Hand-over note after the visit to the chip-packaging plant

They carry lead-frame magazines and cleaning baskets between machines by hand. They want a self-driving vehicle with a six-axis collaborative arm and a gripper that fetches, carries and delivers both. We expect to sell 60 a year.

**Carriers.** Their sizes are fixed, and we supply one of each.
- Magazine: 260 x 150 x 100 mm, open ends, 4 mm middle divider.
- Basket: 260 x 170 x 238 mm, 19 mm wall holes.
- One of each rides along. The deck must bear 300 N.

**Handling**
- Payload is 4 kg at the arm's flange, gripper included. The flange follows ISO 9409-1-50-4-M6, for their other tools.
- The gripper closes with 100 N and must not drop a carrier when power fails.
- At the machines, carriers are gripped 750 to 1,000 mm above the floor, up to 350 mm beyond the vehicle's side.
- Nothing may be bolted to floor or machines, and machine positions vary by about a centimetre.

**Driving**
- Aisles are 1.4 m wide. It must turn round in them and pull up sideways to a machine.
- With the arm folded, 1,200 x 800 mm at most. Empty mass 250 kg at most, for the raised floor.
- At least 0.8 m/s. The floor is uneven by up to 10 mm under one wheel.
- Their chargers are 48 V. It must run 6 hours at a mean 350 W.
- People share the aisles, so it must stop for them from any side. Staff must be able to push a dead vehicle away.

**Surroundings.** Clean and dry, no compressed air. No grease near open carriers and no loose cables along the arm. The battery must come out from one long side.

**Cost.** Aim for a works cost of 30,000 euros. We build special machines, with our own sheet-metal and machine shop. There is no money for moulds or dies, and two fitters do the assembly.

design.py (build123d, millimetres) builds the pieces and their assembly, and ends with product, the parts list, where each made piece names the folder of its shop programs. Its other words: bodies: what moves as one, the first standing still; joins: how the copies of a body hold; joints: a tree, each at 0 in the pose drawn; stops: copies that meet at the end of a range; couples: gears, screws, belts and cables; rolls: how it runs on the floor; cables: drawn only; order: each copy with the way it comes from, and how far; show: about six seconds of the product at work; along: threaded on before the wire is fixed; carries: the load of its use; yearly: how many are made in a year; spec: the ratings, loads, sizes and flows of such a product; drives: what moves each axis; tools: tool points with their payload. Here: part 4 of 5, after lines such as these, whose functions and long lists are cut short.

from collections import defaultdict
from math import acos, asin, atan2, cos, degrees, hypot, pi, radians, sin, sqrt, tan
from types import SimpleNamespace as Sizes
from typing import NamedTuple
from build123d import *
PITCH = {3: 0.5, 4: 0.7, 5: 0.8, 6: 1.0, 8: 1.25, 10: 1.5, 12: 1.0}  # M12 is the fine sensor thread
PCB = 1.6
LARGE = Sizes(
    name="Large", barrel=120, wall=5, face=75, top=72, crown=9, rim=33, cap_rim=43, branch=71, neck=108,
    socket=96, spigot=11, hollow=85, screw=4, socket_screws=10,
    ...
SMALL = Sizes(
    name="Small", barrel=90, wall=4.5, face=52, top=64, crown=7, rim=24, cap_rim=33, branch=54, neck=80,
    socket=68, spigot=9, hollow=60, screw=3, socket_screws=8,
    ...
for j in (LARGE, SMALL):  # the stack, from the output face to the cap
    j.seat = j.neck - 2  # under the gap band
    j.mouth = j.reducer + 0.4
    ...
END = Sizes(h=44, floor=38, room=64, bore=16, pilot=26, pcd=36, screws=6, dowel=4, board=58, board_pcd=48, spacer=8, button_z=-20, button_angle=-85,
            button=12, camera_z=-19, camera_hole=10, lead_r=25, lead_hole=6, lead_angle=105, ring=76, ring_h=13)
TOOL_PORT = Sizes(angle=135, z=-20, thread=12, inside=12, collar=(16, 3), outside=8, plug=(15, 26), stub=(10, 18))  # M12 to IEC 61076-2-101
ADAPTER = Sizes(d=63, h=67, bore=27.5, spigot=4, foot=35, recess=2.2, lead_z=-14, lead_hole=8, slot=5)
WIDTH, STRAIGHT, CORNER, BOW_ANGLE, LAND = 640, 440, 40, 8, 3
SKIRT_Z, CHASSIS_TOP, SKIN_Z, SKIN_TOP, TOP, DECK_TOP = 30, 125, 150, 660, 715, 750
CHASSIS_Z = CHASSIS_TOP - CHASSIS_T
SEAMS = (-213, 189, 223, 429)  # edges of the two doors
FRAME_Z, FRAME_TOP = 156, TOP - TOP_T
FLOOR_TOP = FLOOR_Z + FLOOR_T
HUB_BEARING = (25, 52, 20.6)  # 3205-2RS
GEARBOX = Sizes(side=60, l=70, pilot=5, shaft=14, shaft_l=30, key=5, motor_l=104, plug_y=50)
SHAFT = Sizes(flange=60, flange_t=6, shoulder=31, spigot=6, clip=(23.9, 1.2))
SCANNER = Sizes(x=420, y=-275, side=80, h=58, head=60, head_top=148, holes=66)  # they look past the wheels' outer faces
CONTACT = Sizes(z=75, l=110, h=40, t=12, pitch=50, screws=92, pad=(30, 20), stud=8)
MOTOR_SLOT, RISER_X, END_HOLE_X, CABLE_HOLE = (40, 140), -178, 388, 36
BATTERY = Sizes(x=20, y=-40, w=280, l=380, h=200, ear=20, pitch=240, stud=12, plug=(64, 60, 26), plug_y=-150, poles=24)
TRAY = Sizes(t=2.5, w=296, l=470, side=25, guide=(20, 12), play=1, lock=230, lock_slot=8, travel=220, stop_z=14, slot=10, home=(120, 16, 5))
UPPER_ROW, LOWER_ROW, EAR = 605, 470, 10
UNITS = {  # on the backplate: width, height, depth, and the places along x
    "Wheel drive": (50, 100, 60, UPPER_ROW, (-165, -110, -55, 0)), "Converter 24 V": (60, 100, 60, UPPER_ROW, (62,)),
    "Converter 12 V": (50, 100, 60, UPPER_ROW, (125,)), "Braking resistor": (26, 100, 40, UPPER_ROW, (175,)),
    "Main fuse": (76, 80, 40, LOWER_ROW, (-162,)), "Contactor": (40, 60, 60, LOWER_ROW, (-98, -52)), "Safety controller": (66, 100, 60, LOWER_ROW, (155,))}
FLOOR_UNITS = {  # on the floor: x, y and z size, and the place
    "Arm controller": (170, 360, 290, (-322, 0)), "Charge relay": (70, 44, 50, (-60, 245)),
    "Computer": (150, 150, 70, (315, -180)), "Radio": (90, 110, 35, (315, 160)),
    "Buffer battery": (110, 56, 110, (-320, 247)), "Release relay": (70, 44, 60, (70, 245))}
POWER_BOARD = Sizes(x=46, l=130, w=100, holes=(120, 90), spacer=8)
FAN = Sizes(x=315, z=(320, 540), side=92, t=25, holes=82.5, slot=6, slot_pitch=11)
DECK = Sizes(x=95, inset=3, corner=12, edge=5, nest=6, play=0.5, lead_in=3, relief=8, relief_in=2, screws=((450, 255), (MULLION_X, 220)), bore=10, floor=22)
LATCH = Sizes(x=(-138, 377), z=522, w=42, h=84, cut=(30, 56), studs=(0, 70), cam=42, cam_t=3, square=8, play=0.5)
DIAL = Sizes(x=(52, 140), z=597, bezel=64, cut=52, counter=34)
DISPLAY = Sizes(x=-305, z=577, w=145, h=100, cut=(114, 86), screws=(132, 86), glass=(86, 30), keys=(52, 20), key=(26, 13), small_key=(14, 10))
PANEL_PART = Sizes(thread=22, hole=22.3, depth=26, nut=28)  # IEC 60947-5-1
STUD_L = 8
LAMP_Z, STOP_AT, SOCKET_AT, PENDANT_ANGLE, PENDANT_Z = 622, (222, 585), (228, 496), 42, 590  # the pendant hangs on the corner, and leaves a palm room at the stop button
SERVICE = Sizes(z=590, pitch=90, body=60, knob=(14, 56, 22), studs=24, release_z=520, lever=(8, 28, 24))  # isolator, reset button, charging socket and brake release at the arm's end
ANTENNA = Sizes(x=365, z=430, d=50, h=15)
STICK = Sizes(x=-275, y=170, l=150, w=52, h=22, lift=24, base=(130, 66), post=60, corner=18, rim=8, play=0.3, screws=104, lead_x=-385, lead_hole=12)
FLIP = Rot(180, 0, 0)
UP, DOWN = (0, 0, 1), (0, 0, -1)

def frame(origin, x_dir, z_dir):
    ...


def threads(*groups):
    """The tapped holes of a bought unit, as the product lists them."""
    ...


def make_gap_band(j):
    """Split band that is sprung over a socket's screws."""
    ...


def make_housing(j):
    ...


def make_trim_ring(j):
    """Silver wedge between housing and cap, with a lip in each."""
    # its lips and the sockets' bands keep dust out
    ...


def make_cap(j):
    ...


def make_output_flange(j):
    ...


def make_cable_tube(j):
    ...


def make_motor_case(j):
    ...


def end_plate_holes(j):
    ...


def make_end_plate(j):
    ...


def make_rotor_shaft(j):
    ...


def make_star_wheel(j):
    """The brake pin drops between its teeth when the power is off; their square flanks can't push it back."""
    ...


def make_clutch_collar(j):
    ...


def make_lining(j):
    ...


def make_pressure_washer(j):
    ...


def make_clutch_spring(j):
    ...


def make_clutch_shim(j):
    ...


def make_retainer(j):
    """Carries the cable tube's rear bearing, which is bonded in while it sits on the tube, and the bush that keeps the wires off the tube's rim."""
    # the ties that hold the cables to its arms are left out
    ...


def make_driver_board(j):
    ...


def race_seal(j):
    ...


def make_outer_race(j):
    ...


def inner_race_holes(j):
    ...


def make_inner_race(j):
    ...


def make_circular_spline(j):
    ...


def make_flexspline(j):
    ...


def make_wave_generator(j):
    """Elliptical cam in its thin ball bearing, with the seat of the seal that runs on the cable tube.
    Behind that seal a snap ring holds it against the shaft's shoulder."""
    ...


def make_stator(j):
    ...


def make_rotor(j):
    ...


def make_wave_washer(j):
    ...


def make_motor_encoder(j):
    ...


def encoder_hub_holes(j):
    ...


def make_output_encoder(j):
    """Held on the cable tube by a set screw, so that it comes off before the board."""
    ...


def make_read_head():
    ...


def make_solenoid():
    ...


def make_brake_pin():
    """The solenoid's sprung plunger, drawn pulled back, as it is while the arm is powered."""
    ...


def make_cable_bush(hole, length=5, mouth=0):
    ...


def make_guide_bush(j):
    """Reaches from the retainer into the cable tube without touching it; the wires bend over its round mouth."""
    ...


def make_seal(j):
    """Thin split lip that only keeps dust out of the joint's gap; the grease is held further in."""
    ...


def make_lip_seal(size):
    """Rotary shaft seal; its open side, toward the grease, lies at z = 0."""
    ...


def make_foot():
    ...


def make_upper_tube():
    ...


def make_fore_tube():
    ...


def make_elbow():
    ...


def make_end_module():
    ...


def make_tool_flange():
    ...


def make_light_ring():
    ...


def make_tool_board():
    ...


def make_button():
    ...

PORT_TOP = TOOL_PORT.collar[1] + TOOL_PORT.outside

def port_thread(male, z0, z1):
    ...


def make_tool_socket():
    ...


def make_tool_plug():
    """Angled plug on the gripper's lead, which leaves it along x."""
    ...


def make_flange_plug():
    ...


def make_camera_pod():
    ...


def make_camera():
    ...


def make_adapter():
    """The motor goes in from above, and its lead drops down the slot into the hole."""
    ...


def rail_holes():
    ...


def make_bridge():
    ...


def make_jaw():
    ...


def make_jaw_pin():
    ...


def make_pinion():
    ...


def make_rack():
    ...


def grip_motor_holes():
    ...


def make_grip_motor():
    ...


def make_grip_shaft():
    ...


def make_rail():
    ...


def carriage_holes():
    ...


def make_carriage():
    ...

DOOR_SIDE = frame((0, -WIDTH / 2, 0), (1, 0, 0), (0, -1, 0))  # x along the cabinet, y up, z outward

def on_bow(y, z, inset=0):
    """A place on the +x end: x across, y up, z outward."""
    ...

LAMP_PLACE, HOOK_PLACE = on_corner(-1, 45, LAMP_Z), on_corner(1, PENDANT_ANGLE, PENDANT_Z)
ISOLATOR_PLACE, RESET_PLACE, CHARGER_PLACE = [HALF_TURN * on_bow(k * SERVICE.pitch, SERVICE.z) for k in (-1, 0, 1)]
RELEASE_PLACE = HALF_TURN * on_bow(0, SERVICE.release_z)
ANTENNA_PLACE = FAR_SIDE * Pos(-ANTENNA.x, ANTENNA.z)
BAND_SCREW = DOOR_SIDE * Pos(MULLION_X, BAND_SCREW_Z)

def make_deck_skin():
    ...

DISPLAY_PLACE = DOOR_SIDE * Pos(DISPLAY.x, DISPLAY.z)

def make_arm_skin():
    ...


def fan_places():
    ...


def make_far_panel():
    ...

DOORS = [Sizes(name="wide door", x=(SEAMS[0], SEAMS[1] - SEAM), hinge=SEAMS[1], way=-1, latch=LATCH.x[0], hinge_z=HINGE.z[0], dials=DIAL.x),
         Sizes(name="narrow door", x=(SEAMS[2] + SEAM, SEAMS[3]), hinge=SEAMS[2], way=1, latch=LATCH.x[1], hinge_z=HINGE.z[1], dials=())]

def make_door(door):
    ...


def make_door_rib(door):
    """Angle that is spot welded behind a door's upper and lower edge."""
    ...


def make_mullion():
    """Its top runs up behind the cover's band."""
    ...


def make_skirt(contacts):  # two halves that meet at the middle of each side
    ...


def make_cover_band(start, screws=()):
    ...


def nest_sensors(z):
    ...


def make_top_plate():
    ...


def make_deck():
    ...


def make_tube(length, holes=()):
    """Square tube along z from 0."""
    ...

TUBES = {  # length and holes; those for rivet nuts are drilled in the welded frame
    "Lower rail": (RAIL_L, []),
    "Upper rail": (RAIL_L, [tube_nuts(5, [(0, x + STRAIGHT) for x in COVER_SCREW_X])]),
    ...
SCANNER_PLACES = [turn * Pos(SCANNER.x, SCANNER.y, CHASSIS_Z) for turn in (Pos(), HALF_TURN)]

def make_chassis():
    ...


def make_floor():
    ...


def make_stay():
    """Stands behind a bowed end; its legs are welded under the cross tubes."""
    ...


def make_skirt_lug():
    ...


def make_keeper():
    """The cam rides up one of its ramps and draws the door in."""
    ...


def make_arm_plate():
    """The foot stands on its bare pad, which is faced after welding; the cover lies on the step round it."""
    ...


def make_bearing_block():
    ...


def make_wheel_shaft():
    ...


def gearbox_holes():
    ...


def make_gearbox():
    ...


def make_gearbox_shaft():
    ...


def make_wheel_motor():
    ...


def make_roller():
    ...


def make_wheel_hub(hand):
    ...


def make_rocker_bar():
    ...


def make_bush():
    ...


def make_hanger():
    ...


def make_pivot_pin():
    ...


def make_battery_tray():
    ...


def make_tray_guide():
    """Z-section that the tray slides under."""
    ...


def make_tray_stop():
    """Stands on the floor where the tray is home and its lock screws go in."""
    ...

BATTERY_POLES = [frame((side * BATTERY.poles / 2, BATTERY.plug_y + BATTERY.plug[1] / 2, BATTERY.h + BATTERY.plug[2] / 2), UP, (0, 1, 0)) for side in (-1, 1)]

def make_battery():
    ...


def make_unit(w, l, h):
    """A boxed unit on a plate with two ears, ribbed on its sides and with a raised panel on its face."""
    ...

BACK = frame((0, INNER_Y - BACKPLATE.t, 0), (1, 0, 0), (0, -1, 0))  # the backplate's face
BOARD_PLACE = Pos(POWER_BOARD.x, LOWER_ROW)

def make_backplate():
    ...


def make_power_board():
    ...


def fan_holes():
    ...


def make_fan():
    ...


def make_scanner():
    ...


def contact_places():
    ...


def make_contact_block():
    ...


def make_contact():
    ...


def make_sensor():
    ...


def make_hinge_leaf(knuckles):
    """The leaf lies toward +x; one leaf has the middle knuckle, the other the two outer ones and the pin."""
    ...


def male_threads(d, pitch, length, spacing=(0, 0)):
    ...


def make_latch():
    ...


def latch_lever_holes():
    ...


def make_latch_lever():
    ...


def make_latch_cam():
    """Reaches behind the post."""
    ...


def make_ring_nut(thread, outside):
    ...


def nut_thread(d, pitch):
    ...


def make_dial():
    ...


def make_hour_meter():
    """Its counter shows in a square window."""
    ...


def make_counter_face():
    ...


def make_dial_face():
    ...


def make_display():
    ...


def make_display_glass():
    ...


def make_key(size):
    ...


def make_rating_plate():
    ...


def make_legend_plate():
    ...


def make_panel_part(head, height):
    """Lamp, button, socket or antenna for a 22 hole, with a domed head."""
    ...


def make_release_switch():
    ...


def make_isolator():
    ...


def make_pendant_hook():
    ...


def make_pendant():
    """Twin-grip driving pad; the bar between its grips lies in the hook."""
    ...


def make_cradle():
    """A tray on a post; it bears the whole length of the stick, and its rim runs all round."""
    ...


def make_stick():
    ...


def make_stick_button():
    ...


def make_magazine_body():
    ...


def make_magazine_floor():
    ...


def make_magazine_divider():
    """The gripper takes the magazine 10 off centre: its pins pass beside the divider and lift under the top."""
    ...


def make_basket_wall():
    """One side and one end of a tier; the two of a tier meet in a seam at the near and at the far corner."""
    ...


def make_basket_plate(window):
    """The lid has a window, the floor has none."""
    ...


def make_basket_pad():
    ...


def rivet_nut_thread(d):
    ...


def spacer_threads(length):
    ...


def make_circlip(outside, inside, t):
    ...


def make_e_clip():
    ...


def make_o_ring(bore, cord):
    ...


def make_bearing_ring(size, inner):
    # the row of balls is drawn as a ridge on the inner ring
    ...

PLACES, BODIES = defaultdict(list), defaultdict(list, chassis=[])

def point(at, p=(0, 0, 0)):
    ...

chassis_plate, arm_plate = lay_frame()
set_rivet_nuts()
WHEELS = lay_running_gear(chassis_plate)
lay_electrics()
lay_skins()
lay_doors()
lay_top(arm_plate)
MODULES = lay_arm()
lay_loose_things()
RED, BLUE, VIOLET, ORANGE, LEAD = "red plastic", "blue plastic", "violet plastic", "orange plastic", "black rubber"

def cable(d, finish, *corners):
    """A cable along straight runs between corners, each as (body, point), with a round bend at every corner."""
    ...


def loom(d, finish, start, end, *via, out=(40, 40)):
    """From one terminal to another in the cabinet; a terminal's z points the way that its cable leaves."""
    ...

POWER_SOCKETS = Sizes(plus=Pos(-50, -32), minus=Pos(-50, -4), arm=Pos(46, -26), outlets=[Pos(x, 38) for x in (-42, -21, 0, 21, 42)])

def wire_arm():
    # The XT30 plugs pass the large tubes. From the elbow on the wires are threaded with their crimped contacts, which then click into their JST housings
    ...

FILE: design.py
def wire_vehicle():
    def unit(name, x=0, y=0, k=0):
        if name in FLOOR_UNITS:
            _, _, h, at = FLOOR_UNITS[name]
            return Pos(*at, FLOOR_TOP) * Pos(x, y, h)
        _, _, h, z, xs = UNITS[name]
        return BACK * Pos(xs[k] + x, z + y, h)

    board = BACK * BOARD_PLACE * Pos(0, 0, POWER_BOARD.spacer + PCB)
    plus, minus = [Pos(BATTERY.x, BATTERY.y, FLOOR_TOP + TRAY.t) * pole for pole in BATTERY_POLES]
    # in and out of each fuse; a bar in the block joins the inputs of the first two, and another those of the last two
    main, charger, dock, control = [[unit("Main fuse", x, y) for y in (-26, 28)] for x in (-27, -9, 9, 27)]
    isolator = [ISOLATOR_PLACE * Pos(0, side * SERVICE.studs / 2, -SERVICE.body) * FLIP for side in (-1, 1)]
    under_floor, ground = (CHASSIS_TOP + FRAME_Z) / 2, board * POWER_SOCKETS.minus
    # the 48 V path
    loom(8, RED, plus, main[0], out=(220, 110))
    loom(8, RED, main[1], isolator[0], out=(100, 90))
    loom(8, RED, isolator[1], unit("Contactor", 0, -18), (-130, 125, 590), out=(70, 97))
    loom(8, RED, unit("Contactor", 0, 18), unit("Contactor", 0, -18, 1), out=(30, 30))
    loom(8, RED, unit("Contactor", 0, 18, 1), board * POWER_SOCKETS.plus, out=(30, 80))
    loom(8, LEAD, minus, ground, out=(230, 150))
    loom(7, RED, board * POWER_SOCKETS.arm, unit("Arm controller", 50, 90), (-120, 90, 540), out=(180, 60))
    for k, outlet in enumerate(POWER_SOCKETS.outlets):
        loom(6, RED, board * outlet, unit("Wheel drive", 8, -36, k) if k < 4 else unit("Braking resistor", 0, -30), out=(72 + 7 * k, 22 + 7 * k + 20 * (k == 4)))
    loom(6, RED, unit("Contactor", -10, -18), dock[0], out=(20, 40))
    for finish, source, y, out in ((RED, control[1], -36, 90), (LEAD, ground * Pos(7, 0), -28, 120)):
        loom(4, finish, source, unit("Converter 24 V", -14, y), out=(out, 70))
        loom(4, finish, unit("Converter 24 V", 0, y), unit("Converter 12 V", -14, y), out=(20, 20))
    # charging
    relay_y, above_relay, above_battery = FLOOR_UNITS["Charge relay"][3][1], 300, 440
    for finish, y, at, end, via, out in ((RED, -8, contact_places()[0], unit("Charge relay", -20, 0), [(RISER_X, -8, above_relay), (RISER_X, relay_y, above_relay)], 62),
                                         (LEAD, 0, contact_places()[1], ground * Pos(0, -8), [(RISER_X, 0, above_battery)], 190)):
        loom(6, finish, at * Pos(0, 0, -CONTACT.t - 8) * FLIP, end, (-END_HOLE_X, y, CONTACT.z), (-END_HOLE_X, y, under_floor), (RISER_X, y, under_floor), *via, out=(20, out))
    loom(6, RED, unit("Charge relay", 20, 0), dock[1], (-40, 185, above_relay), (dock[1].position.X, 185, above_relay + 40), out=(62, 57.5))
    for side, finish, end, via, out in ((1, RED, charger[1], (-166, -94, 560), 170), (-1, LEAD, ground * Pos(0, 8), (-140, -106, 540), 260)):
        loom(4, finish, CHARGER_PLACE * Pos(0, 4 * side, -PANEL_PART.depth) * FLIP, end, via, out=(80, out))
    for k, finish in enumerate((BLUE, LEAD)):  # its coil, out and back
        loom(3, finish, unit("Safety controller", -20, -36 + 6 * k), unit("Charge relay", 6 * k, -10), (135 + 5 * k, 182, above_relay - 20), out=(40 + 5 * k, 42))
    # brake release
    switch = RELEASE_PLACE * Pos(0, 0, -PANEL_PART.depth) * FLIP
    loom(4, BLUE, unit("Converter 24 V", 16, -42), unit("Buffer battery", 40, 0), (78, 204, 535), (78, 247, 535), out=(18.5, 236.5))
    loom(4, BLUE, unit("Buffer battery", 0, 0), unit("Release relay", -26, 10), (-320, 210, 330), (-215, 210, 330), (-215, 272, 330), (44, 272, 330), out=(31.5, 45))
    loom(4, BLUE, switch * Pos(-4, 0), unit("Buffer battery", -40, 0), (-440, 247, SERVICE.release_z), out=(34, 221.5))
    loom(4, VIOLET, switch * Pos(4, 0), unit("Safety controller", 20, 0), (-330, -24, 505), (175, -24, 505), (175, 100, LOWER_ROW), out=(60, 60))
    for k in range(len(WHEELS)):
        end, clear = unit("Wheel drive", -12, -36, k), 176 - 5 * k
        loom(4, BLUE, unit("Release relay", 8 * k - 4, -10), end, (66 + 8 * k, clear, 345), (end.position.X, clear, 405 + 5 * k), out=(60, 222.5 - clear))
    # wheel motors and scanners
    for k, wheel in enumerate(WHEELS):
        plug = wheel.at * Pos(0, GEARBOX.side / 2 + 6, GEARBOX.plug_y) * Rot(-90, 0, 0)
        x, y, z = point(plug)
        high = UPPER_ROW + 12 * k - 6
        via = [("chassis", p) for p in ([(x, y, under_floor), (RISER_X, y, under_floor), (RISER_X, y, high)] if x < 0 else [(x, y, FLOOR_TOP + 40), (x, y, high)])]
        end = unit("Wheel drive", -8, high - UPPER_ROW, k)
        cable(6, ORANGE, (wheel.body, (x, y, z)), *via, ("chassis", point(end, (0, 0, 85 + 8 * k))), ("chassis", point(end)))
    front, rear = [at * frame((0, SCANNER.side / 2, -SCANNER.h / 2), UP, (0, 1, 0)) for at in SCANNER_PLACES]
    low = CHASSIS_Z - SCANNER.h / 2
    loom(5, VIOLET, front, unit("Safety controller", 20, -36), (END_HOLE_X, 0, low), (END_HOLE_X, 0, LOWER_ROW - 36), out=(140, 60))
    loom(5, VIOLET, rear, unit("Safety controller", 0, -36), (-END_HOLE_X, 10, low), (-END_HOLE_X, 10, under_floor), (RISER_X, 20, under_floor),
         (RISER_X, 20, 418), (120, 20, 418), out=(140, 80))
    loom(5, VIOLET, front * Pos(0, -10), unit("Computer", 50, 10), (END_HOLE_X - 6, -7, low), (END_HOLE_X - 6, -7, 320), out=(130, 62))  # the scans
    loom(5, VIOLET, rear * Pos(0, 10), unit("Computer", -30, -10), (7 - END_HOLE_X, 7, low), (7 - END_HOLE_X, 7, under_floor), (RISER_X, 35, under_floor),
         (RISER_X, 35, 430), (200, 35, 430), out=(130, 120))
    loom(4, VIOLET, unit("Safety controller", 0, 18), unit("Computer", 10, 50), out=(140, 230))
    # 24 V, stop circuit and signals
    loom(4, BLUE, unit("Converter 24 V", 16, -20), unit("Safety controller", -20, 36), out=(50, 50))
    for k in (0, 1):
        loom(3, BLUE, unit("Safety controller", -20, 18 - 14 * k), unit("Contactor", 10, 0, k), out=(100 + 6 * k, 100 + 6 * k))
    loom(4, VIOLET, unit("Safety controller", 0, 36), unit("Arm controller", 50, 40), (-120, 40, 550), out=(185, 70))
    loom(4, BLUE, unit("Converter 24 V", 0, 10), unit("Arm controller", 70, 62), (-120, 62, 575), out=(160, 90))
    loom(4, BLUE, unit("Safety controller", 0, 0), unit("Wheel drive", 12, 20, 3), out=(62, 62))
    loom(3, BLUE, unit("Safety controller", 20, -16), RESET_PLACE * Pos(0, 0, -PANEL_PART.depth) * FLIP, (-100, -30, 560), (-330, -30, SERVICE.z), out=(210, 60))
    loom(4, VIOLET, unit("Safety controller", 20, 36), on_bow(*STOP_AT, PANEL_PART.depth) * FLIP, out=(40, 50))
    loom(4, BLUE, unit("Converter 12 V", 16, -20), unit("Computer", -50, 50), out=(200, 200))
    loom(4, VIOLET, unit("Computer", -30, 50), unit("Wheel drive", 12, 38, 3), out=(300, 220))
    for k in range(3):
        for finish, y in ((VIOLET, 38), (BLUE, 20)):
            loom(3, finish, unit("Wheel drive", 0, y, k + 1), unit("Wheel drive", 12, y, k), out=(14, 14))
    loom(4, VIOLET, unit("Computer", 30, 50), unit("Radio", 30, 0), out=(40, 75))
    loom(5, LEAD, ANTENNA_PLACE * Pos(0, 0, -PANEL_PART.depth) * FLIP, unit("Radio", 30, 30), out=(104, 100))
    loom(4, VIOLET, unit("Computer", -50, 0), unit("Arm controller", 50, -120), out=(260, 40))
    loom(4, VIOLET, unit("Computer", -50, -30), DISPLAY_PLACE * Pos(40, 0, -28) * FLIP, out=(318, 80))
    loom(4, VIOLET, unit("Computer", 50, 50), on_bow(*SOCKET_AT, PANEL_PART.depth) * FLIP, out=(235, 60))
    for k, at in enumerate(nest_sensors(DECK_TOP - DECK.nest - 51)):
        loom(3, LEAD, at * FLIP, unit("Computer", 20 * k - 10, -40), out=(50, 200))
    upper, lower = [at * Pos(0, 0, FAN.t) for at in fan_places()[::-1]]
    charge, hours = [DOOR_SIDE * Pos(x, DIAL.z, -35) * FLIP for x in DIAL.x]
    for side, finish in ((1, BLUE), (-1, LEAD)):  # out and back
        loom(3, finish, unit("Safety controller", 20, 14 + 4 * side), LAMP_PLACE * Pos(0, 4 * side, -PANEL_PART.depth) * FLIP, out=(120, 50))
        loom(3, finish, unit("Converter 24 V", 16, 26 + 4 * side), upper * Pos(4 * side, 6), out=(30, 72))
        loom(3, finish, upper * Pos(4 * side, -6), lower * Pos(4 * side, 0), out=(14, 14))
    for k, (finish, y, meter) in enumerate(((BLUE, 40, hours), (LEAD, 32, hours), (RED, -18, charge), (LEAD, -10, charge))):  # they twist along the hinge line
        start, end, x, by_hinge = unit("Converter 24 V", -14, y), meter * Pos(0, 8 * (k % 2) - 4), SEAMS[1] - 15 + 2.6 * k, 22 - WIDTH / 2
        fixed = (point(start), point(start, (0, 0, 120)), (x, -150, 641), (x, -220, 641), (x, -220, above_battery - 20), (x, by_hinge, above_battery - 20), (x, by_hinge, above_battery + 10))
        moving = ((x, by_hinge, DIAL.z - 52), (x, by_hinge + 43, point(end)[2]), point(end, (0, 0, 30)), point(end))
        cable(2.5, finish, *[("chassis", p) for p in fixed], *[("wide door", p) for p in moving])
    # the two handhelds
    stick = frame((STICK.x - STICK.l / 2, STICK.y, TOP + STICK.lift + STICK.h / 2), UP, (-1, 0, 0))
    loom(4, LEAD, stick, Pos(STICK.lead_x, STICK.y, FLOOR_TOP + FLOOR_UNITS["Arm controller"][2]), out=(STICK.x - STICK.l / 2 - STICK.lead_x, 100))
    hanging, socket = ((-12, -33, 19), (-12, -260, 17), (-8, -312, 36), (10, -362, 18), (48, -362, -10), (50, -290, -12), (4, -285, 10), (-30, -250, 12)), on_bow(*SOCKET_AT)
    cable(5, LEAD, *[("chassis", point(HOOK_PLACE, p)) for p in hanging], *[("chassis", point(socket, p)) for p in ((0, -60, 44), (0, 0, 44), (0, 0, 20))])


wire_arm()
wire_vehicle()


# ---------------------------------------------------------------- pieces
def made(folder, material, finish, **more):
    return {"folder": folder, "material": material, "finish": finish, **more}


def bought(name, finish=None, grams=None, **more):
    return {"bought": name, **({"finish": finish} if finish else {}), **({"grams": grams} if grams else {}), **more}


def copies(name, piece):
    return [place * piece for place in PLACES[name]]


STEEL, SHEET, STAINLESS, ALLOY, SHEET_ALLOY, CASTING = "mild steel S235", "steel DC01", "stainless steel 304", "aluminium 6061-T6", "aluminium 5052-H32", "aluminium A356"
GREY, SLATE, SKIRT_GREY, BLACK, ARM_GREY, SILVER = "#8f928f paint", "#5d6771 paint", "#53595b paint", "#161616 paint", "#38383a paint", "#cfd0d2 paint"
CARRIER, DARK, BRIGHT, BARE = "nickel", "black plastic", "stainless steel", "aluminium"
REDUCER = {"Large": "high-torque strain wave reducer SHG-25-120 with crossed-roller bearing", "Small": "strain wave reducer SHF-17-100 with crossed-roller bearing"}
MOTOR = {"Large": "frameless brushless motor 76 mm 48 V 620 W 1.65 Nm", "Small": "frameless brushless motor 50 mm 48 V 140 W 0.36 Nm"}
GEARMOTOR = "servo gearmotor 48 V 200 W with 24 V brake, encoder and 25:1 planetary gearbox"
MECANUM = "heavy-duty mecanum wheel 152 x 64, {} hand, steel-cored polyurethane rollers, 150 kg a wheel"
GRIP_DRIVE = "DC servo motor 26 mm 24 V 12 W with 128:1 planetary gearbox, encoder and brake"
BRAKE, GUIDE, DOOR_HINGE = "pin brake solenoid 48 V 3 W, 4 mm stroke, spring applied", "linear guide MGN9H, 65 rail tapped from below", "butt hinge 60 x 38 stainless"
DOOR_LATCH, PANEL = "quarter-turn panel latch 42 x 84 with detents", "text display with six keys 12 V 3 W"
CONTROL_STICK, CONTACTS = "robot control stick 24 V with two-channel emergency stop", "charging contact block, two poles, 60 V 30 A"
PANEL_THREAD = male_threads(PANEL_PART.thread, 1, PANEL_PART.depth)
PIECES = {
    "Large housing": made("large_housing", CASTING, ARM_GREY),
    "Large cap": made("large_cap", "PA12", ARM_GREY),
    "Large trim ring": made("large_trim_ring", "PA12", SILVER),
    "Large gap band": made("large_band", "PA12", SILVER, flexible=True),
    "Large seam band": made("large_band", "PA12", "#2a2a2b paint", flexible=True),
    "Large output flange": made("large_output_flange", ALLOY, BARE),
    "Large cable tube": made("large_cable_tube", STAINLESS, BRIGHT),
    "Large motor case": made("large_motor_case", ALLOY, BARE),
    "Large end plate": made("large_end_plate", ALLOY, BARE),
    "Large rotor shaft": made("large_rotor_shaft", "alloy steel 42CrMo4", "steel"),
    "Large star wheel": made("large_star_wheel", STAINLESS, BRIGHT),
    "Large clutch collar": made("large_clutch_collar", "steel C45", "steel"),
    "Large lining": made("large_lining", "phenolic laminate", "#5a3a22 plastic"),
    "Large pressure washer": made("large_pressure_washer", STAINLESS, BRIGHT),
    "Large retainer": made("large_retainer", "PA12", "white plastic"),
    "Large driver board": made("large_driver_board", "FR4", "green plastic"),
    "Large outer race": bought(REDUCER["Large"], "steel", 470),
    "Large inner race": bought(REDUCER["Large"], "steel", 340, threads=threads(inner_race_holes(LARGE))),
    "Large circular spline": bought(REDUCER["Large"], "steel", 220),
    "Large flexspline": bought(REDUCER["Large"], "steel", 130),
    "Large wave generator": bought(REDUCER["Large"], "steel", 150),
    "Large race seal": bought(REDUCER["Large"], "black rubber", 3, material="rubber"),
    "Large stator": bought(MOTOR["Large"], "copper", 570),
    "Large rotor": bought(MOTOR["Large"], "blackened steel", 270),
    "Large shaft bearing inner ring": bought("BEARING 6805"),
    "Large shaft bearing outer ring": bought("BEARING 6805"),
    "Large tube bearing inner ring": bought("BEARING 6803"),
    "Large tube bearing outer ring": bought("BEARING 6803"),
    "Large wave washer": bought("wave spring washer for a 37 bearing bore, 0.3 thick, 2.2 free", "blackened steel", 1.5),
    "Large snap ring": bought("snap ring SB 37 for a bore", "blackened steel", 2, material="spring steel", flexible=True),
    "Large clutch spring": bought("interlaced crest-to-crest wave spring 24.4 x 31, 7.5 free, 250 N at 4", BRIGHT, 6, material="spring steel"),
    "Large clutch shim": bought("shim ring 24 x 32 x 0.5, from a set of 0.2 to 1", "steel", 1.4),
    "Large cam ring": bought("snap ring SW 24 for a shaft", "blackened steel", 1.2, material="spring steel", flexible=True),
    "Large spline O-ring": bought("ORING 65x1.5", "black rubber", material="rubber NBR"),
    "Large brim O-ring": bought("ORING 90x1.5", "black rubber", material="rubber NBR"),
    "Large guide bush": bought("ribbed nylon cable bush for a 13 hole, with a round mouth", "white plastic", 0.3, material="nylon"),
    "Large circlip": bought("circlip DIN 471 24 x 1.2", "blackened steel", 1.8, material="spring steel", flexible=True),
    "Large shaft seal": bought("rotary shaft seal 25 x 32 x 4 NBR", "black rubber", 2, material="rubber"),
    "Large tube seal": bought("rotary shaft seal 17 x 30 x 5 NBR", "black rubber", 4, material="rubber"),
    "Large motor encoder": bought("magnetic encoder ring 36 on hub, incremental", "blackened steel", 13),
    "Large output encoder": bought("magnetic encoder ring 36 on hub, absolute, 19 bit", "blackened steel", 26, threads=threads(encoder_hub_holes(LARGE))),
    "Large cable bush": bought("ribbed nylon cable bush for a 14 hole", "white plastic", 0.3, material="nylon"),
    "Large lead bush": bought("ribbed nylon cable bush for a 6 hole", "white plastic", 0.1, material="nylon"),
    "Large seal": bought("split PTFE dust lip for a 110.4 bore", "white plastic", 1, material="PTFE", flexible=True),
    "Small housing": made("small_housing", CASTING, ARM_GREY),
    "Small cap": made("small_cap", "PA12", ARM_GREY),
    "Small trim ring": made("small_trim_ring", "PA12", SILVER),
    "Small gap band": made("small_band", "PA12", SILVER, flexible=True),
    "Small seam band": made("small_band", "PA12", "#2a2a2b paint", flexible=True),
    "Small output flange": made("small_output_flange", ALLOY, BARE),
    "Small cable tube": made("small_cable_tube", STAINLESS, BRIGHT),
    "Small motor case": made("small_motor_case", ALLOY, BARE),
    "Small end plate": made("small_end_plate", ALLOY, BARE),
    "Small rotor shaft": made("small_rotor_shaft", "alloy steel 42CrMo4", "steel"),
    "Small star wheel": made("small_star_wheel", STAINLESS, BRIGHT),
    "Small clutch collar": made("small_clutch_collar", "steel C45", "steel"),
    "Small lining": made("small_lining", "phenolic laminate", "#5a3a22 plastic"),
    "Small pressure washer": made("small_pressure_washer", STAINLESS, BRIGHT),
    "Small retainer": made("small_retainer", "PA12", "white plastic"),
    "Small driver board": made("small_driver_board", "FR4", "green plastic"),
    "Small outer race": bought(REDUCER["Small"], "steel", 210),
    "Small inner race": bought(REDUCER["Small"], "steel", 125, threads=threads(inner_race_holes(SMALL))),
    "Small circular spline": bought(REDUCER["Small"], "steel", 80),
    "Small flexspline": bought(REDUCER["Small"], "steel", 55),
    "Small wave generator": bought(REDUCER["Small"], "steel", 70),
    "Small race seal": bought(REDUCER["Small"], "black rubber", 2, material="rubber"),

    "Small stator": bought(MOTOR["Small"], "copper", 150),
    "Small rotor": bought(MOTOR["Small"], "blackened steel", 42),
    "Small shaft bearing inner ring": bought("BEARING 6803"),
    "Small shaft bearing outer ring": bought("BEARING 6803"),
    "Small tube bearing inner ring": bought("BEARING 6801"),
    "Small tube bearing outer ring": bought("BEARING 6801"),
    "Small wave washer": bought("wave spring washer for a 26 bearing bore, 0.3 thick, 2.2 free", "blackened steel", 0.8),
    "Small snap ring": bought("snap ring SB 26 for a bore", "blackened steel", 1, material="spring steel", flexible=True),
    "Small clutch spring": bought("interlaced crest-to-crest wave spring 16.4 x 21, 5.2 free, 100 N at 2.7", BRIGHT, 2, material="spring steel"),
    "Small clutch shim": bought("shim ring DIN 988 16 x 22 x 0.5, from a set of 0.2 to 1", "steel", 0.7),
    "Small cam ring": bought("snap ring SW 16 for a shaft", "blackened steel", 0.8, material="spring steel", flexible=True),
    "Small spline O-ring": bought("ORING 45x1", "black rubber", material="rubber NBR"),
    "Small brim O-ring": bought("ORING 63x1", "black rubber", material="rubber NBR"),
    "Small guide bush": bought("ribbed nylon cable bush for a 9 hole, with a round mouth", "white plastic", 0.2, material="nylon"),
    "Small circlip": bought("circlip DIN 471 16 x 1", "blackened steel", 0.7, material="spring steel", flexible=True),
    "Small shaft seal": bought("rotary shaft seal 17 x 23 x 3 NBR", "black rubber", 1, material="rubber"),
    "Small tube seal": bought("rotary shaft seal 12 x 22 x 4 NBR", "black rubber", 2, material="rubber"),
    "Small motor encoder": bought("magnetic encoder ring 24 on hub, incremental", "blackened steel", 6),
    "Small output encoder": bought("magnetic encoder ring 24 on hub, absolute, 19 bit", "blackened steel", 13, threads=threads(encoder_hub_holes(SMALL))),
    "Small cable bush": bought("ribbed nylon cable bush for a 10 hole", "white plastic", 0.2, material="nylon"),
    "Small lead bush": bought("ribbed nylon cable bush for a 5 hole", "white plastic", 0.1, material="nylon"),
    "Small seal": bought("split PTFE dust lip for an 80.4 bore", "white plastic", 0.5, material="PTFE", flexible=True),
    "Flange plug": bought("ribbed nylon blanking plug for a 16 hole", DARK, 0.5, material="nylon"),
    "Adapter bush": bought("split ribbed nylon cable bush for an 8 hole", DARK, 0.1, material="nylon"),
    "Camera bush": bought("ribbed nylon cable bush for a 10 hole", "white plastic", 0.2, material="nylon"),
    "Read head": bought("magnetic encoder read head 3.3 V", DARK, 0.3),
    "Brake solenoid": bought(BRAKE, "zinc steel", 9),
    "Brake pin": bought(BRAKE, "steel", 1),
    "Foot": made("foot", ALLOY, BARE),
    "Upper arm tube": made("upper_arm_tube", ALLOY, ARM_GREY),
    "Elbow": made("elbow", CASTING, "#a9aaad paint"),
    "Forearm tube": made("forearm_tube", ALLOY, ARM_GREY),
    "End module": made("end_module", ALLOY, BARE),
    "Tool flange": made("tool_flange", ALLOY, BARE),
    "Tool board": made("tool_board", "FR4", "green plastic"),
    "Camera pod": made("camera_pod", "PA12", SILVER),
    "Light ring": bought("LED signal ring 24 V 1 W, green", "#b5ecd2 plastic", 25),
    "Guide button": bought("push button M12 24 V", DARK, 6, threads=[{"male": True, "d": 12, "pitch": 1, "from": [0, 0, 0], "to": [0, 0, -14]}]),
    "Tool socket": bought("M12 panel socket, 8 poles, 30 V 2 A", "nickel", 12, threads=[port_thread(True, 0, -TOOL_PORT.inside), port_thread(True, TOOL_PORT.collar[1], PORT_TOP)]),
    "Tool plug": bought("M12 angled plug, 8 poles, 30 V 2 A", DARK, 14, threads=[port_thread(False, TOOL_PORT.collar[1], PORT_TOP + 1)]),
    "Camera": bought("camera 5 megapixel with lens and ring light, 5 V 3 W", DARK, 140),
    "Adapter": made("adapter", ALLOY, BARE),
    "Bridge": made("bridge", ALLOY, BARE),
    "Jaw": made("jaw", SHEET_ALLOY, BARE),
    "Jaw pin": made("jaw_pin", "stainless steel 303", BRIGHT),
    "Pinion": made("pinion", "steel C45", "steel"),
    "Rack": made("rack", "acetal (POM)", "white plastic"),
    "Gripper motor": bought(GRIP_DRIVE, "zinc steel", 150, threads=threads(grip_motor_holes())),
    "Gripper motor shaft": bought(GRIP_DRIVE, "steel", 5),
    "Rail": bought(GUIDE, "steel", 25, threads=threads(rail_holes())),
    "Carriage": bought(GUIDE, "steel", 26, threads=threads(carriage_holes())),
    "Chassis plate": made("chassis_plate", STEEL, BLACK),
    "Lower rail": made("lower_rail", STEEL, BLACK),
    "Upper rail": made("upper_rail", STEEL, BLACK),
    "Cross tube": made("cross_tube", STEEL, BLACK),
    "Cover cross tube": made("cover_cross_tube", STEEL, BLACK),
    "Post": made("post", STEEL, BLACK),
    "Panel post": made("panel_post", STEEL, BLACK),
    "Hinge post": made("hinge_post", STEEL, BLACK),
    "Pillar": made("pillar", STEEL, BLACK),
    "Floor": made("floor", STEEL, BLACK),
    "Stay": made("stay", STEEL, BLACK),
    "Skirt lug": made("skirt_lug", STEEL, BLACK),
    "Keeper": made("keeper", STEEL, BLACK),
    "Arm plate": made("arm_plate", STEEL, BLACK),
    "Hanger": made("hanger", STEEL, BLACK),
    "Rocker bar": made("rocker_bar", STEEL, BLACK),
    "Tray guide": made("tray_guide", SHEET, BLACK),
    "Tray stop": made("tray_stop", STEEL, BLACK),
    "Battery tray": made("battery_tray", STEEL, "zinc steel"),
    "Backplate": made("backplate", SHEET_ALLOY, BARE),
    "Power board": made("power_board", "FR4", "green plastic"),
    "Bearing block": made("bearing_block", ALLOY, BARE),
    "Wheel shaft": made("wheel_shaft", "steel C45", "blackened steel"),
    "Pivot bush": made("pivot_bush", "phosphor bronze", "bronze"),
    "Pivot pin": made("pivot_pin", "steel C45", "blackened steel"),
    "Hub bearing inner ring": bought("double-row ball bearing 3205-2RS", "steel", 60),
    "Hub bearing outer ring": bought("double-row ball bearing 3205-2RS", "steel", 120),
    "Circlip": bought("circlip DIN 471 25 x 1.2", "blackened steel", 2, material="spring steel", flexible=True),
    "E-clip": bought("DIN6799 9"),
    "Wheel motor": bought(GEARMOTOR, BLACK, 1400),
    "Wheel gearbox": bought(GEARMOTOR, BARE, 1000, threads=threads(gearbox_holes())),
    "Gearbox shaft": bought(GEARMOTOR, "steel", 65),
    "Left wheel hub": bought(MECANUM.format("left"), "zinc steel", 1750),
    "Left roller": bought(MECANUM.format("left"), "black rubber", 100),
    "Right wheel hub": bought(MECANUM.format("right"), "zinc steel", 1750),
    "Right roller": bought(MECANUM.format("right"), "black rubber", 100),
    "Skirt": made("skirt", SHEET, SKIRT_GREY),
    "Charging skirt": made("charging_skirt", SHEET, SKIRT_GREY),
    "Arm skin": made("arm_skin", SHEET, GREY),
    "Deck skin": made("deck_skin", SHEET, GREY),
    "Far panel": made("far_panel", SHEET, GREY),
    "Mullion": made("mullion", SHEET, GREY),
    "Wide door": made("wide_door", SHEET, GREY),
    "Wide door rib": made("wide_door_rib", SHEET, GREY),
    "Narrow door": made("narrow_door", SHEET, GREY),
    "Narrow door rib": made("narrow_door_rib", SHEET, GREY),
    "Top plate": made("top_plate", SHEET, SLATE),
    "Deck band": made("deck_band", SHEET, SLATE),
    "Arm band": made("arm_band", SHEET, SLATE),
    "Deck": made("deck", "acetal (POM)", "white plastic"),
    "Rating plate": made("rating_plate", SHEET_ALLOY, BARE),
    "Pendant hook": made("pendant_hook", STEEL, BLACK),
    "Stick cradle": made("stick_cradle", "PA12", DARK),
    "Magazine body": made("magazine_body", SHEET_ALLOY, CARRIER),
    "Magazine floor": made("magazine_floor", SHEET_ALLOY, CARRIER),
    "Magazine divider": made("magazine_divider", SHEET_ALLOY, CARRIER),
    "Basket wall": made("basket_wall", STAINLESS, CARRIER),
    "Basket floor": made("basket_floor", STAINLESS, CARRIER),
    "Basket lid": made("basket_lid", STAINLESS, CARRIER),
    "Basket pad": made("basket_pad", STAINLESS, CARRIER),
    "Battery": bought("lithium-ion battery 48 V 50 Ah 100 A with protection board, thermistors and a 120 A two-pole plug", "#27456e paint", 24000),
    "Wheel drive": bought("servo drive 48 V 10 A, 20 A peak, CAN, with brake output and safe torque off", BLACK, 350),
    "Converter 24 V": bought("DC converter 48 V to 24 V 240 W", BARE, 520),
    "Converter 12 V": bought("DC converter 48 V to 12 V 150 W", BARE, 400),
    "Braking resistor": bought("braking chopper with resistor 56 V 10 ohm 100 W", BARE, 220),
    "Isolator": bought("battery isolator switch for a 52 hole, 60 V 100 A, lockable", "red plastic", 180, threads=male_threads(DIAL.cut, 2, SERVICE.body)),
    "Main fuse": bought("covered fuse block 80 V with two input bars: 80 A main and 15 A hand charger, 40 A dock charger and 10 A control", DARK, 210),
    "Contactor": bought("DC contactor 60 V 100 A with precharge, coil 24 V", "grey plastic", 300),
    "Safety controller": bought("safety controller 24 V 6 W, two channels", "yellow plastic", 320),
    "Arm controller": bought("arm controller 22 to 60 V DC, 1300 W peak, with a separate 24 V 40 W logic supply", BLACK, 10500),
    "Computer": bought("fanless computer 12 V 40 W with inertial unit and CAN", BARE, 1500),
    "Charge relay": bought("charging contactor 60 V 50 A, coil 24 V", "grey plastic", 250),
    "Buffer battery": bought("DC UPS 24 V 1.3 Ah with charger, lead batteries and 5 A output fuse", BLACK, 1500),
    "Release relay": bought("relay with four changeover contacts 24 V 6 A on its socket, coil 24 V", "grey plastic", 120),
    "Radio": bought("wireless client 12 V 5 W", "grey plastic", 300),
    "Fan": bought("fan 92 mm 24 V 2 W with filter", DARK, 110, threads=threads(fan_holes())),
    "Scanner": bought("safety laser scanner 270 degrees 24 V 6 W", DARK, 600),
    "Contact block": bought(CONTACTS, DARK, 130),
    "Charging contact": bought(CONTACTS, "brass", 19),
    "Nest sensor": bought("inductive sensor M12 10 to 30 V, 4 mm range on all metals", "brass", 25, threads=[{"male": True, "d": 12, "pitch": 1, "from": [0, 0, 0], "to": [0, 0, -50]}]),
    "Door leaf": bought(DOOR_HINGE, BRIGHT, 20),
    "Post leaf": bought(DOOR_HINGE, BRIGHT, 28),
    "Latch": bought(DOOR_LATCH, DARK, 70, threads=male_threads(4, PITCH[4], STUD_L, LATCH.studs)),
    "Latch lever": bought(DOOR_LATCH, "#262626 plastic", 40, threads=threads(latch_lever_holes())),
    "Latch cam": made("latch_cam", STAINLESS, BRIGHT),
    "Panel nut": bought("panel nut M22 x 1", DARK, 2, threads=nut_thread(PANEL_PART.thread, 1)),
    "Meter nut": bought("gauge ring nut M52 x 2", DARK, 8, threads=nut_thread(DIAL.cut, 2)),
    "Charge meter": bought("battery meter 52 mm 48 V", DARK, 70, threads=male_threads(DIAL.cut, 2, 35)),
    "Charge meter face": bought("battery meter 52 mm 48 V", "#4a4c4c plastic", 5),
    "Hour meter": bought("hour meter 52 mm 24 V", DARK, 70, threads=male_threads(DIAL.cut, 2, 35)),
    "Hour meter face": bought("hour meter 52 mm 24 V", "white plastic", 5),
    "Display": bought(PANEL, "#636866 plastic", 280),
    "Display glass": bought(PANEL, "#8f9a5a plastic", 8),
    "Key": bought(PANEL, "#dcdedc plastic", 1),
    "Small key": bought(PANEL, "#9a9e9c plastic", 0.5),
    "Legend plate": bought("self-adhesive legend plate 36 x 10", "white plastic", 0.3, material="ABS"),
    "Lamp": bought("signal lamp 22 mm 24 V 1 W, amber", "#f0702a plastic", 25, threads=PANEL_THREAD),
    "Stop button": bought("emergency stop button 22 mm, two channels", "#b02a18 plastic", 45, threads=PANEL_THREAD),
    "Reset button": bought("push button 22 mm 24 V, blue", "blue plastic", 25, threads=PANEL_THREAD),
    "Release switch": bought("selector switch 22 mm 24 V 3 A, two positions, one make and one break contact", "yellow plastic", 35, threads=PANEL_THREAD),
    "Charging socket": bought("keyed charging socket 22 mm 60 V 15 A, shrouded, with its cap", DARK, 30, threads=PANEL_THREAD),
    "Antenna": bought("panel antenna 2.4 and 5 GHz for a 22 hole", DARK, 45, threads=PANEL_THREAD),
    "Pendant socket": bought("pendant socket 22 mm with its plug", DARK, 25, threads=PANEL_THREAD),
    "Pendant": bought("driving pendant 5 V with two thumb sticks", DARK, 220),
    "Stick": bought(CONTROL_STICK, "#23292a plastic", 170),
    "Stick button": bought(CONTROL_STICK, "#d23422 plastic", 15),
    "Grommet": bought("grommet for a 12 hole in 2 sheet", "black rubber", 1, material="rubber"),
    "Chassis grommet": bought("grommet for a 36 hole in 5 plate", "black rubber", 5, material="rubber"),
    "Floor grommet": bought("grommet for a 36 hole in 2.5 sheet", "black rubber", 4, material="rubber"),
    "Tapping screw": bought("TAPPING 2.9x9.5"),
    "Nut M4": bought("ISO4032 M4"),
    "Nut M5": bought("ISO4032 M5"),
    "Press stud M5": bought("STUD M5x12"),
    "Press nut M4": bought("CLINCH M4"),
    "Rivet nut M4": bought("blind rivet nut M4, knurled, small countersunk head", "zinc steel", 1, threads=rivet_nut_thread(4)),
    "Press nut M5": bought("CLINCH M5"),
    "Rivet nut M5": bought("blind rivet nut M5, knurled, small countersunk head", "zinc steel", 2, threads=rivet_nut_thread(5)),
    "Set screw M3x4": bought("ISO4026 M3x4"),
    "Button screw M3x8": bought("ISO7380 M3x8"),
    "Button screw M4x6": bought("ISO7380 M4x6"),
    "Button screw M4x8": bought("ISO7380 M4x8"),
    "Button screw M4x10": bought("ISO7380 M4x10"),
    "Button screw M4x12": bought("ISO7380 M4x12"),
    "Button screw M5x8": bought("ISO7380 M5x8"),
    "Button screw M5x12": bought("ISO7380 M5x12"),
    "Cap screw M3x6": bought("ISO4762 M3x6", "blackened steel"),
    "Cap screw M3x10": bought("ISO4762 M3x10", "blackened steel"),
    "Cap screw M3x12": bought("ISO4762 M3x12", "blackened steel"),
    "Cap screw M3x14": bought("ISO4762 M3x14", "blackened steel"),
    "Cap screw M3x20": bought("ISO4762 M3x20", "blackened steel"),
    "Cap screw M3x30": bought("ISO4762 M3x30", "blackened steel"),
    "Cap screw M4x8": bought("ISO4762 M4x8", "blackened steel"),
    "Cap screw M4x10": bought("ISO4762 M4x10", "blackened steel"),
    "Cap screw M4x12": bought("ISO4762 M4x12", "blackened steel"),
    "Cap screw M4x16": bought("ISO4762 M4x16", "blackened steel"),
    "Cap screw M4x25": bought("ISO4762 M4x25", "blackened steel"),
    "Cap screw M4x35": bought("ISO4762 M4x35", "blackened steel"),
    "Cap screw M5x8": bought("ISO4762 M5x8", "blackened steel"),
    "Cap screw M5x20": bought("ISO4762 M5x20", "blackened steel"),
    "Cap screw M5x30": bought("ISO4762 M5x30", "blackened steel"),
    "Cap screw M5x35": bought("ISO4762 M5x35", "blackened steel"),
    "Cap screw M6x20": bought("ISO4762 M6x20", "blackened steel"),
    "Cap screw M8x16": bought("ISO4762 M8x16", "blackened steel"),
    "Cap screw M10x25": bought("ISO4762 M10x25", "blackened steel"),
    "Dowel 2x6": bought("ISO2338 2x6"),
    "Dowel 4x10": bought("ISO2338 4x10"),
    "Dowel 6x12": bought("ISO2338 6x12"),
    "Dowel 6x16": bought("ISO2338 6x16"),
    "Painted screw M4x10": bought("ISO7380 M4x10", GREY),
    "Skirt screw M5x8": bought("ISO7380 M5x8"),
    "Spacer M3x8": bought("hexagon spacer M3 x 8, male and female", "brass", 1.4, threads=spacer_threads(8)),
    "Spacer M3x12": bought("hexagon spacer M3 x 12, male and female", "brass", 2.0, threads=spacer_threads(12)),
    "Spacer M3x18": bought("hexagon spacer M3 x 18, male and female", "brass", 2.9, threads=spacer_threads(18)),
    "Spacer M3x20": bought("hexagon spacer M3 x 20, male and female", "brass", 3.2, threads=spacer_threads(20)),
    "Sunk screw M3x8": bought("ISO10642 M3x8"),
    "Sunk screw M3x10": bought("ISO10642 M3x10"),
    "Sunk screw M4x10": bought("ISO10642 M4x10"),
    "Sunk screw M6x80": bought("ISO10642 M6x80"),
}

if __name__ == "__main__":
    assembly = Compound(children=[
        *copies("Large housing", make_housing(LARGE)),  # Large housing
        *copies("Large cap", make_cap(LARGE)),  # Large cap
        *copies("Large trim ring", make_trim_ring(LARGE)),  # Large trim ring
        *copies("Large gap band", make_gap_band(LARGE)),  # Large gap band
        *copies("Large seam band", make_gap_band(LARGE)),  # Large seam band
        *copies("Large output flange", make_output_flange(LARGE)),  # Large output flange
        *copies("Large cable tube", make_cable_tube(LARGE)),  # Large cable tube
        *copies("Large motor case", make_motor_case(LARGE)),  # Large motor case
        *copies("Large end plate", make_end_plate(LARGE)),  # Large end plate
        *copies("Large rotor shaft", make_rotor_shaft(LARGE)),  # Large rotor shaft
        *copies("Large star wheel", make_star_wheel(LARGE)),  # Large star wheel
        *copies("Large clutch collar", make_clutch_collar(LARGE)),  # Large clutch collar
        *copies("Large lining", make_lining(LARGE)),  # Large lining
        *copies("Large pressure washer", make_pressure_washer(LARGE)),  # Large pressure washer
        *copies("Large retainer", make_retainer(LARGE)),  # Large retainer
        *copies("Large driver board", make_driver_board(LARGE)),  # Large driver board
        *copies("Large outer race", make_outer_race(LARGE)),  # Large outer race
        *copies("Large inner race", make_inner_race(LARGE)),  # Large inner race
        *copies("Large circular spline", make_circular_spline(LARGE)),  # Large circular spline
        *copies("Large flexspline", make_flexspline(LARGE)),  # Large flexspline
        *copies("Large wave generator", make_wave_generator(LARGE)),  # Large wave generator
        *copies("Large race seal", make_lip_seal(race_seal(LARGE))),  # Large race seal
        *copies("Large stator", make_stator(LARGE)),  # Large stator
        *copies("Large rotor", make_rotor(LARGE)),  # Large rotor
        *copies("Large shaft bearing inner ring", make_bearing_ring(LARGE.bearing, True)),  # Large shaft bearing inner ring
        *copies("Large shaft bearing outer ring", make_bearing_ring(LARGE.bearing, False)),  # Large shaft bearing outer ring
        *copies("Large tube bearing inner ring", make_bearing_ring(LARGE.tube_bearing, True)),  # Large tube bearing inner ring
        *copies("Large tube bearing outer ring", make_bearing_ring(LARGE.tube_bearing, False)),  # Large tube bearing outer ring
        *copies("Large wave washer", make_wave_washer(LARGE)),  # Large wave washer
        *copies("Large snap ring", make_circlip(*LARGE.snap)),  # Large snap ring
        *copies("Large clutch spring", make_clutch_spring(LARGE)),  # Large clutch spring
        *copies("Large clutch shim", make_clutch_shim(LARGE)),  # Large clutch shim
        *copies("Large cam ring", make_circlip(*LARGE.cam_ring)),  # Large cam ring
        *copies("Large spline O-ring", make_o_ring(LARGE.spline_ring, LARGE.cord)),  # Large spline O-ring
        *copies("Large brim O-ring", make_o_ring(LARGE.brim_ring, LARGE.cord)),  # Large brim O-ring
        *copies("Large guide bush", make_guide_bush(LARGE)),  # Large guide bush
        *copies("Large circlip", make_circlip(LARGE.shaft_end + 5, *LARGE.clip)),  # Large circlip
        *copies("Large shaft seal", make_lip_seal(LARGE.nose_seal)),  # Large shaft seal
        *copies("Large tube seal", make_lip_seal(LARGE.tube_seal)),  # Large tube seal
        *copies("Large motor encoder", make_motor_encoder(LARGE)),  # Large motor encoder
        *copies("Large output encoder", make_output_encoder(LARGE)),  # Large output encoder
        *copies("Large cable bush", make_cable_bush(LARGE.tube_bore)),  # Large cable bush
        *copies("Large lead bush", make_cable_bush(LARGE.lead_hole, end_plate_holes(LARGE)[-1].depth)),  # Large lead bush
        *copies("Large seal", make_seal(LARGE)),  # Large seal
        *copies("Small housing", make_housing(SMALL)),  # Small housing
        *copies("Small cap", make_cap(SMALL)),  # Small cap
        *copies("Small trim ring", make_trim_ring(SMALL)),  # Small trim ring
        *copies("Small gap band", make_gap_band(SMALL)),  # Small gap band
        *copies("Small seam band", make_gap_band(SMALL)),  # Small seam band
        *copies("Small output flange", make_output_flange(SMALL)),  # Small output flange
        *copies("Small cable tube", make_cable_tube(SMALL)),  # Small cable tube
        *copies("Small motor case", make_motor_case(SMALL)),  # Small motor case
        *copies("Small end plate", make_end_plate(SMALL)),  # Small end plate
        *copies("Small rotor shaft", make_rotor_shaft(SMALL)),  # Small rotor shaft
        *copies("Small star wheel", make_star_wheel(SMALL)),  # Small star wheel
        *copies("Small clutch collar", make_clutch_collar(SMALL)),  # Small clutch collar
        *copies("Small lining", make_lining(SMALL)),  # Small lining
        *copies("Small pressure washer", make_pressure_washer(SMALL)),  # Small pressure washer
        *copies("Small retainer", make_retainer(SMALL)),  # Small retainer
        *copies("Small driver board", make_driver_board(SMALL)),  # Small driver board
        *copies("Small outer race", make_outer_race(SMALL)),  # Small outer race
        *copies("Small inner race", make_inner_race(SMALL)),  # Small inner race
        *copies("Small circular spline", make_circular_spline(SMALL)),  # Small circular spline
        *copies("Small flexspline", make_flexspline(SMALL)),  # Small flexspline
        *copies("Small wave generator", make_wave_generator(SMALL)),  # Small wave generator
        *copies("Small race seal", make_lip_seal(race_seal(SMALL))),  # Small race seal
        *copies("Small stator", make_stator(SMALL)),  # Small stator
        *copies("Small rotor", make_rotor(SMALL)),  # Small rotor
        *copies("Small shaft bearing inner ring", make_bearing_ring(SMALL.bearing, True)),  # Small shaft bearing inner ring
        *copies("Small shaft bearing outer ring", make_bearing_ring(SMALL.bearing, False)),  # Small shaft bearing outer ring
        *copies("Small tube bearing inner ring", make_bearing_ring(SMALL.tube_bearing, True)),  # Small tube bearing inner ring
        *copies("Small tube bearing outer ring", make_bearing_ring(SMALL.tube_bearing, False)),  # Small tube bearing outer ring
        *copies("Small wave washer", make_wave_washer(SMALL)),  # Small wave washer
        *copies("Small snap ring", make_circlip(*SMALL.snap)),  # Small snap ring
        *copies("Small clutch spring", make_clutch_spring(SMALL)),  # Small clutch spring
        *copies("Small clutch shim", make_clutch_shim(SMALL)),  # Small clutch shim
        *copies("Small cam ring", make_circlip(*SMALL.cam_ring)),  # Small cam ring
        *copies("Small spline O-ring", make_o_ring(SMALL.spline_ring, SMALL.cord)),  # Small spline O-ring
        *copies("Small brim O-ring", make_o_ring(SMALL.brim_ring, SMALL.cord)),  # Small brim O-ring
        *copies("Small guide bush", make_guide_bush(SMALL)),  # Small guide bush
        *copies("Small circlip", make_circlip(SMALL.shaft_end + 5, *SMALL.clip)),  # Small circlip
        *copies("Small shaft seal", make_lip_seal(SMALL.nose_seal)),  # Small shaft seal
        *copies("Small tube seal", make_lip_seal(SMALL.tube_seal)),  # Small tube seal
        *copies("Small motor encoder", make_motor_encoder(SMALL)),  # Small motor encoder
        *copies("Small output encoder", make_output_encoder(SMALL)),  # Small output encoder
        *copies("Small cable bush", make_cable_bush(SMALL.tube_bore)),  # Small cable bush
        *copies("Small lead bush", make_cable_bush(SMALL.lead_hole, end_plate_holes(SMALL)[-1].depth)),  # Small lead bush
        *copies("Small seal", make_seal(SMALL)),  # Small seal
        *copies("Flange plug", make_flange_plug()),  # Flange plug
        *copies("Adapter bush", make_cable_bush(ADAPTER.lead_hole)),  # Adapter bush
        *copies("Camera bush", make_cable_bush(END.camera_hole, (SMALL.neck - END.room) / 2)),  # Camera bush
        *copies("Read head", make_read_head()),  # Read head
        *copies("Brake solenoid", make_solenoid()),  # Brake solenoid
        *copies("Brake pin", make_brake_pin()),  # Brake pin
        *copies("Foot", make_foot()),  # Foot
        *copies("Upper arm tube", make_upper_tube()),  # Upper arm tube
        *copies("Elbow", make_elbow()),  # Elbow
        *copies("Forearm tube", make_fore_tube()),  # Forearm tube
        *copies("End module", make_end_module()),  # End module
        *copies("Tool flange", make_tool_flange()),  # Tool flange
        *copies("Tool board", make_tool_board()),  # Tool board
        *copies("Camera pod", make_camera_pod()),  # Camera pod
        *copies("Light ring", make_light_ring()),  # Light ring
        *copies("Guide button", make_button()),  # Guide button
        *copies("Tool socket", make_tool_socket()),  # Tool socket
        *copies("Tool plug", make_tool_plug()),  # Tool plug
        *copies("Camera", make_camera()),  # Camera
        *copies("Adapter", make_adapter()),  # Adapter
        *copies("Bridge", make_bridge()),  # Bridge
        *copies("Jaw", make_jaw()),  # Jaw
        *copies("Jaw pin", make_jaw_pin()),  # Jaw pin
        *copies("Pinion", make_pinion()),  # Pinion
        *copies("Rack", make_rack()),  # Rack
        *copies("Gripper motor", make_grip_motor()),  # Gripper motor
        *copies("Gripper motor shaft", make_grip_shaft()),  # Gripper motor shaft
        *copies("Rail", make_rail()),  # Rail
        *copies("Carriage", make_carriage()),  # Carriage
        *copies("Chassis plate", make_chassis()),  # Chassis plate
        *copies("Lower rail", make_tube(*TUBES["Lower rail"])),  # Lower rail
        *copies("Upper rail", make_tube(*TUBES["Upper rail"])),  # Upper rail
        *copies("Cross tube", make_tube(*TUBES["Cross tube"])),  # Cross tube
        *copies("Cover cross tube", make_tube(*TUBES["Cover cross tube"])),  # Cover cross tube
        *copies("Post", make_tube(*TUBES["Post"])),  # Post
        *copies("Panel post", make_tube(*TUBES["Panel post"])),  # Panel post
        *copies("Hinge post", make_tube(*TUBES["Hinge post"])),  # Hinge post
        *copies("Pillar", make_tube(*TUBES["Pillar"])),  # Pillar
        *copies("Floor", make_floor()),  # Floor
        *copies("Stay", make_stay()),  # Stay
        *copies("Skirt lug", make_skirt_lug()),  # Skirt lug
        *copies("Keeper", make_keeper()),  # Keeper
        *copies("Arm plate", make_arm_plate()),  # Arm plate
        *copies("Hanger", make_hanger()),  # Hanger
        *copies("Rocker bar", make_rocker_bar()),  # Rocker bar
        *copies("Tray guide", make_tray_guide()),  # Tray guide
        *copies("Tray stop", make_tray_stop()),  # Tray stop
        *copies("Battery tray", make_battery_tray()),  # Battery tray
        *copies("Backplate", make_backplate()),  # Backplate
        *copies("Power board", make_power_board()),  # Power board
        *copies("Bearing block", make_bearing_block()),  # Bearing block
        *copies("Wheel shaft", make_wheel_shaft()),  # Wheel shaft
        *copies("Pivot bush", make_bush()),  # Pivot bush
        *copies("Pivot pin", make_pivot_pin()),  # Pivot pin
        *copies("Hub bearing inner ring", make_bearing_ring(HUB_BEARING, True)),  # Hub bearing inner ring
        *copies("Hub bearing outer ring", make_bearing_ring(HUB_BEARING, False)),  # Hub bearing outer ring
        *copies("Circlip", make_circlip(HUB_BEARING[0] + 5, *SHAFT.clip)),  # Circlip
        *copies("E-clip", make_e_clip()),  # E-clip
        *copies("Wheel motor", make_wheel_motor()),  # Wheel motor
        *copies("Wheel gearbox", make_gearbox()),  # Wheel gearbox
        *copies("Gearbox shaft", make_gearbox_shaft()),  # Gearbox shaft
        *copies("Left wheel hub", make_wheel_hub(-1)),  # Left wheel hub
        *copies("Left roller", make_roller()),  # Left roller
        *copies("Right wheel hub", make_wheel_hub(1)),  # Right wheel hub
        *copies("Right roller", make_roller()),  # Right roller
        *copies("Skirt", make_skirt(False)),  # Skirt
        *copies("Charging skirt", make_skirt(True)),  # Charging skirt
        *copies("Arm skin", make_arm_skin()),  # Arm skin
        *copies("Deck skin", make_deck_skin()),  # Deck skin
        *copies("Far panel", make_far_panel()),  # Far panel
        *copies("Mullion", make_mullion()),  # Mullion
        *copies("Wide door", make_door(DOORS[0])),  # Wide door
        *copies("Wide door rib", make_door_rib(DOORS[0])),  # Wide door rib
        *copies("Narrow door", make_door(DOORS[1])),  # Narrow door
        *copies("Narrow door rib", make_door_rib(DOORS[1])),  # Narrow door rib
        *copies("Top plate", make_top_plate()),  # Top plate
        *copies("Deck band", make_cover_band(SEAMS[0], [BAND_SCREW])),  # Deck band
        *copies("Arm band", make_cover_band(-SEAMS[0])),  # Arm band
        *copies("Deck", make_deck()),  # Deck
        *copies("Rating plate", make_rating_plate()),  # Rating plate
        *copies("Pendant hook", make_pendant_hook()),  # Pendant hook
        *copies("Stick cradle", make_cradle()),  # Stick cradle
        *copies("Magazine body", make_magazine_body()),  # Magazine body
        *copies("Magazine floor", make_magazine_floor()),  # Magazine floor
        *copies("Magazine divider", make_magazine_divider()),  # Magazine divider
        *copies("Basket wall", make_basket_wall()),  # Basket wall
        *copies("Basket floor", make_basket_plate(False)),  # Basket floor
        *copies("Basket lid", make_basket_plate(True)),  # Basket lid
        *copies("Basket pad", make_basket_pad()),  # Basket pad
        *copies("Battery", make_battery()),  # Battery
        *copies("Wheel drive", make_unit(*UNITS["Wheel drive"][:3])),  # Wheel drive
        *copies("Converter 24 V", make_unit(*UNITS["Converter 24 V"][:3])),  # Converter 24 V
        *copies("Converter 12 V", make_unit(*UNITS["Converter 12 V"][:3])),  # Converter 12 V
        *copies("Braking resistor", make_unit(*UNITS["Braking resistor"][:3])),  # Braking resistor
        *copies("Isolator", make_isolator()),  # Isolator
        *copies("Main fuse", make_unit(*UNITS["Main fuse"][:3])),  # Main fuse
        *copies("Contactor", make_unit(*UNITS["Contactor"][:3])),  # Contactor
        *copies("Safety controller", make_unit(*UNITS["Safety controller"][:3])),  # Safety controller
        *copies("Arm controller", make_unit(*FLOOR_UNITS["Arm controller"][:3])),  # Arm controller
        *copies("Computer", make_unit(*FLOOR_UNITS["Computer"][:3])),  # Computer
        *copies("Charge relay", make_unit(*FLOOR_UNITS["Charge relay"][:3])),  # Charge relay
        *copies("Buffer battery", make_unit(*FLOOR_UNITS["Buffer battery"][:3])),  # Buffer battery
        *copies("Release relay", make_unit(*FLOOR_UNITS["Release relay"][:3])),  # Release relay
        *copies("Radio", make_unit(*FLOOR_UNITS["Radio"][:3])),  # Radio
        *copies("Fan", make_fan()),  # Fan
        *copies("Scanner", make_scanner()),  # Scanner
        *copies("Contact block", make_contact_block()),  # Contact block
        *copies("Charging contact", make_contact()),  # Charging contact
        *copies("Nest sensor", make_sensor()),  # Nest sensor
        *copies("Door leaf", make_hinge_leaf(1)),  # Door leaf
        *copies("Post leaf", make_hinge_leaf(2)),  # Post leaf
        *copies("Latch", make_latch()),  # Latch
        *copies("Latch lever", make_latch_lever()),  # Latch lever
        *copies("Latch cam", make_latch_cam()),  # Latch cam
        *copies("Panel nut", make_ring_nut(PANEL_PART.thread, PANEL_PART.nut)),  # Panel nut
        *copies("Meter nut", make_ring_nut(DIAL.cut, DIAL.bezel)),  # Meter nut
        *copies("Charge meter", make_dial()),  # Charge meter
        *copies("Charge meter face", make_dial_face()),  # Charge meter face
        *copies("Hour meter", make_hour_meter()),  # Hour meter
        *copies("Hour meter face", make_counter_face()),  # Hour meter face
        *copies("Display", make_display()),  # Display
        *copies("Display glass", make_display_glass()),  # Display glass
        *copies("Key", make_key(DISPLAY.key)),  # Key
        *copies("Small key", make_key(DISPLAY.small_key)),  # Small key
        *copies("Legend plate", make_legend_plate()),  # Legend plate
        *copies("Lamp", make_panel_part(36, 18)),  # Lamp
        *copies("Stop button", make_panel_part(40, 24)),  # Stop button
        *copies("Reset button", make_panel_part(24, 12)),  # Reset button
        *copies("Release switch", make_release_switch()),  # Release switch
        *copies("Charging socket", make_panel_part(28, 14)),  # Charging socket
        *copies("Antenna", make_panel_part(ANTENNA.d, ANTENNA.h)),  # Antenna
        *copies("Pendant socket", make_panel_part(20, 20)),  # Pendant socket
        *copies("Pendant", make_pendant()),  # Pendant
        *copies("Stick", make_stick()),  # Stick
        *copies("Stick button", make_stick_button()),  # Stick button
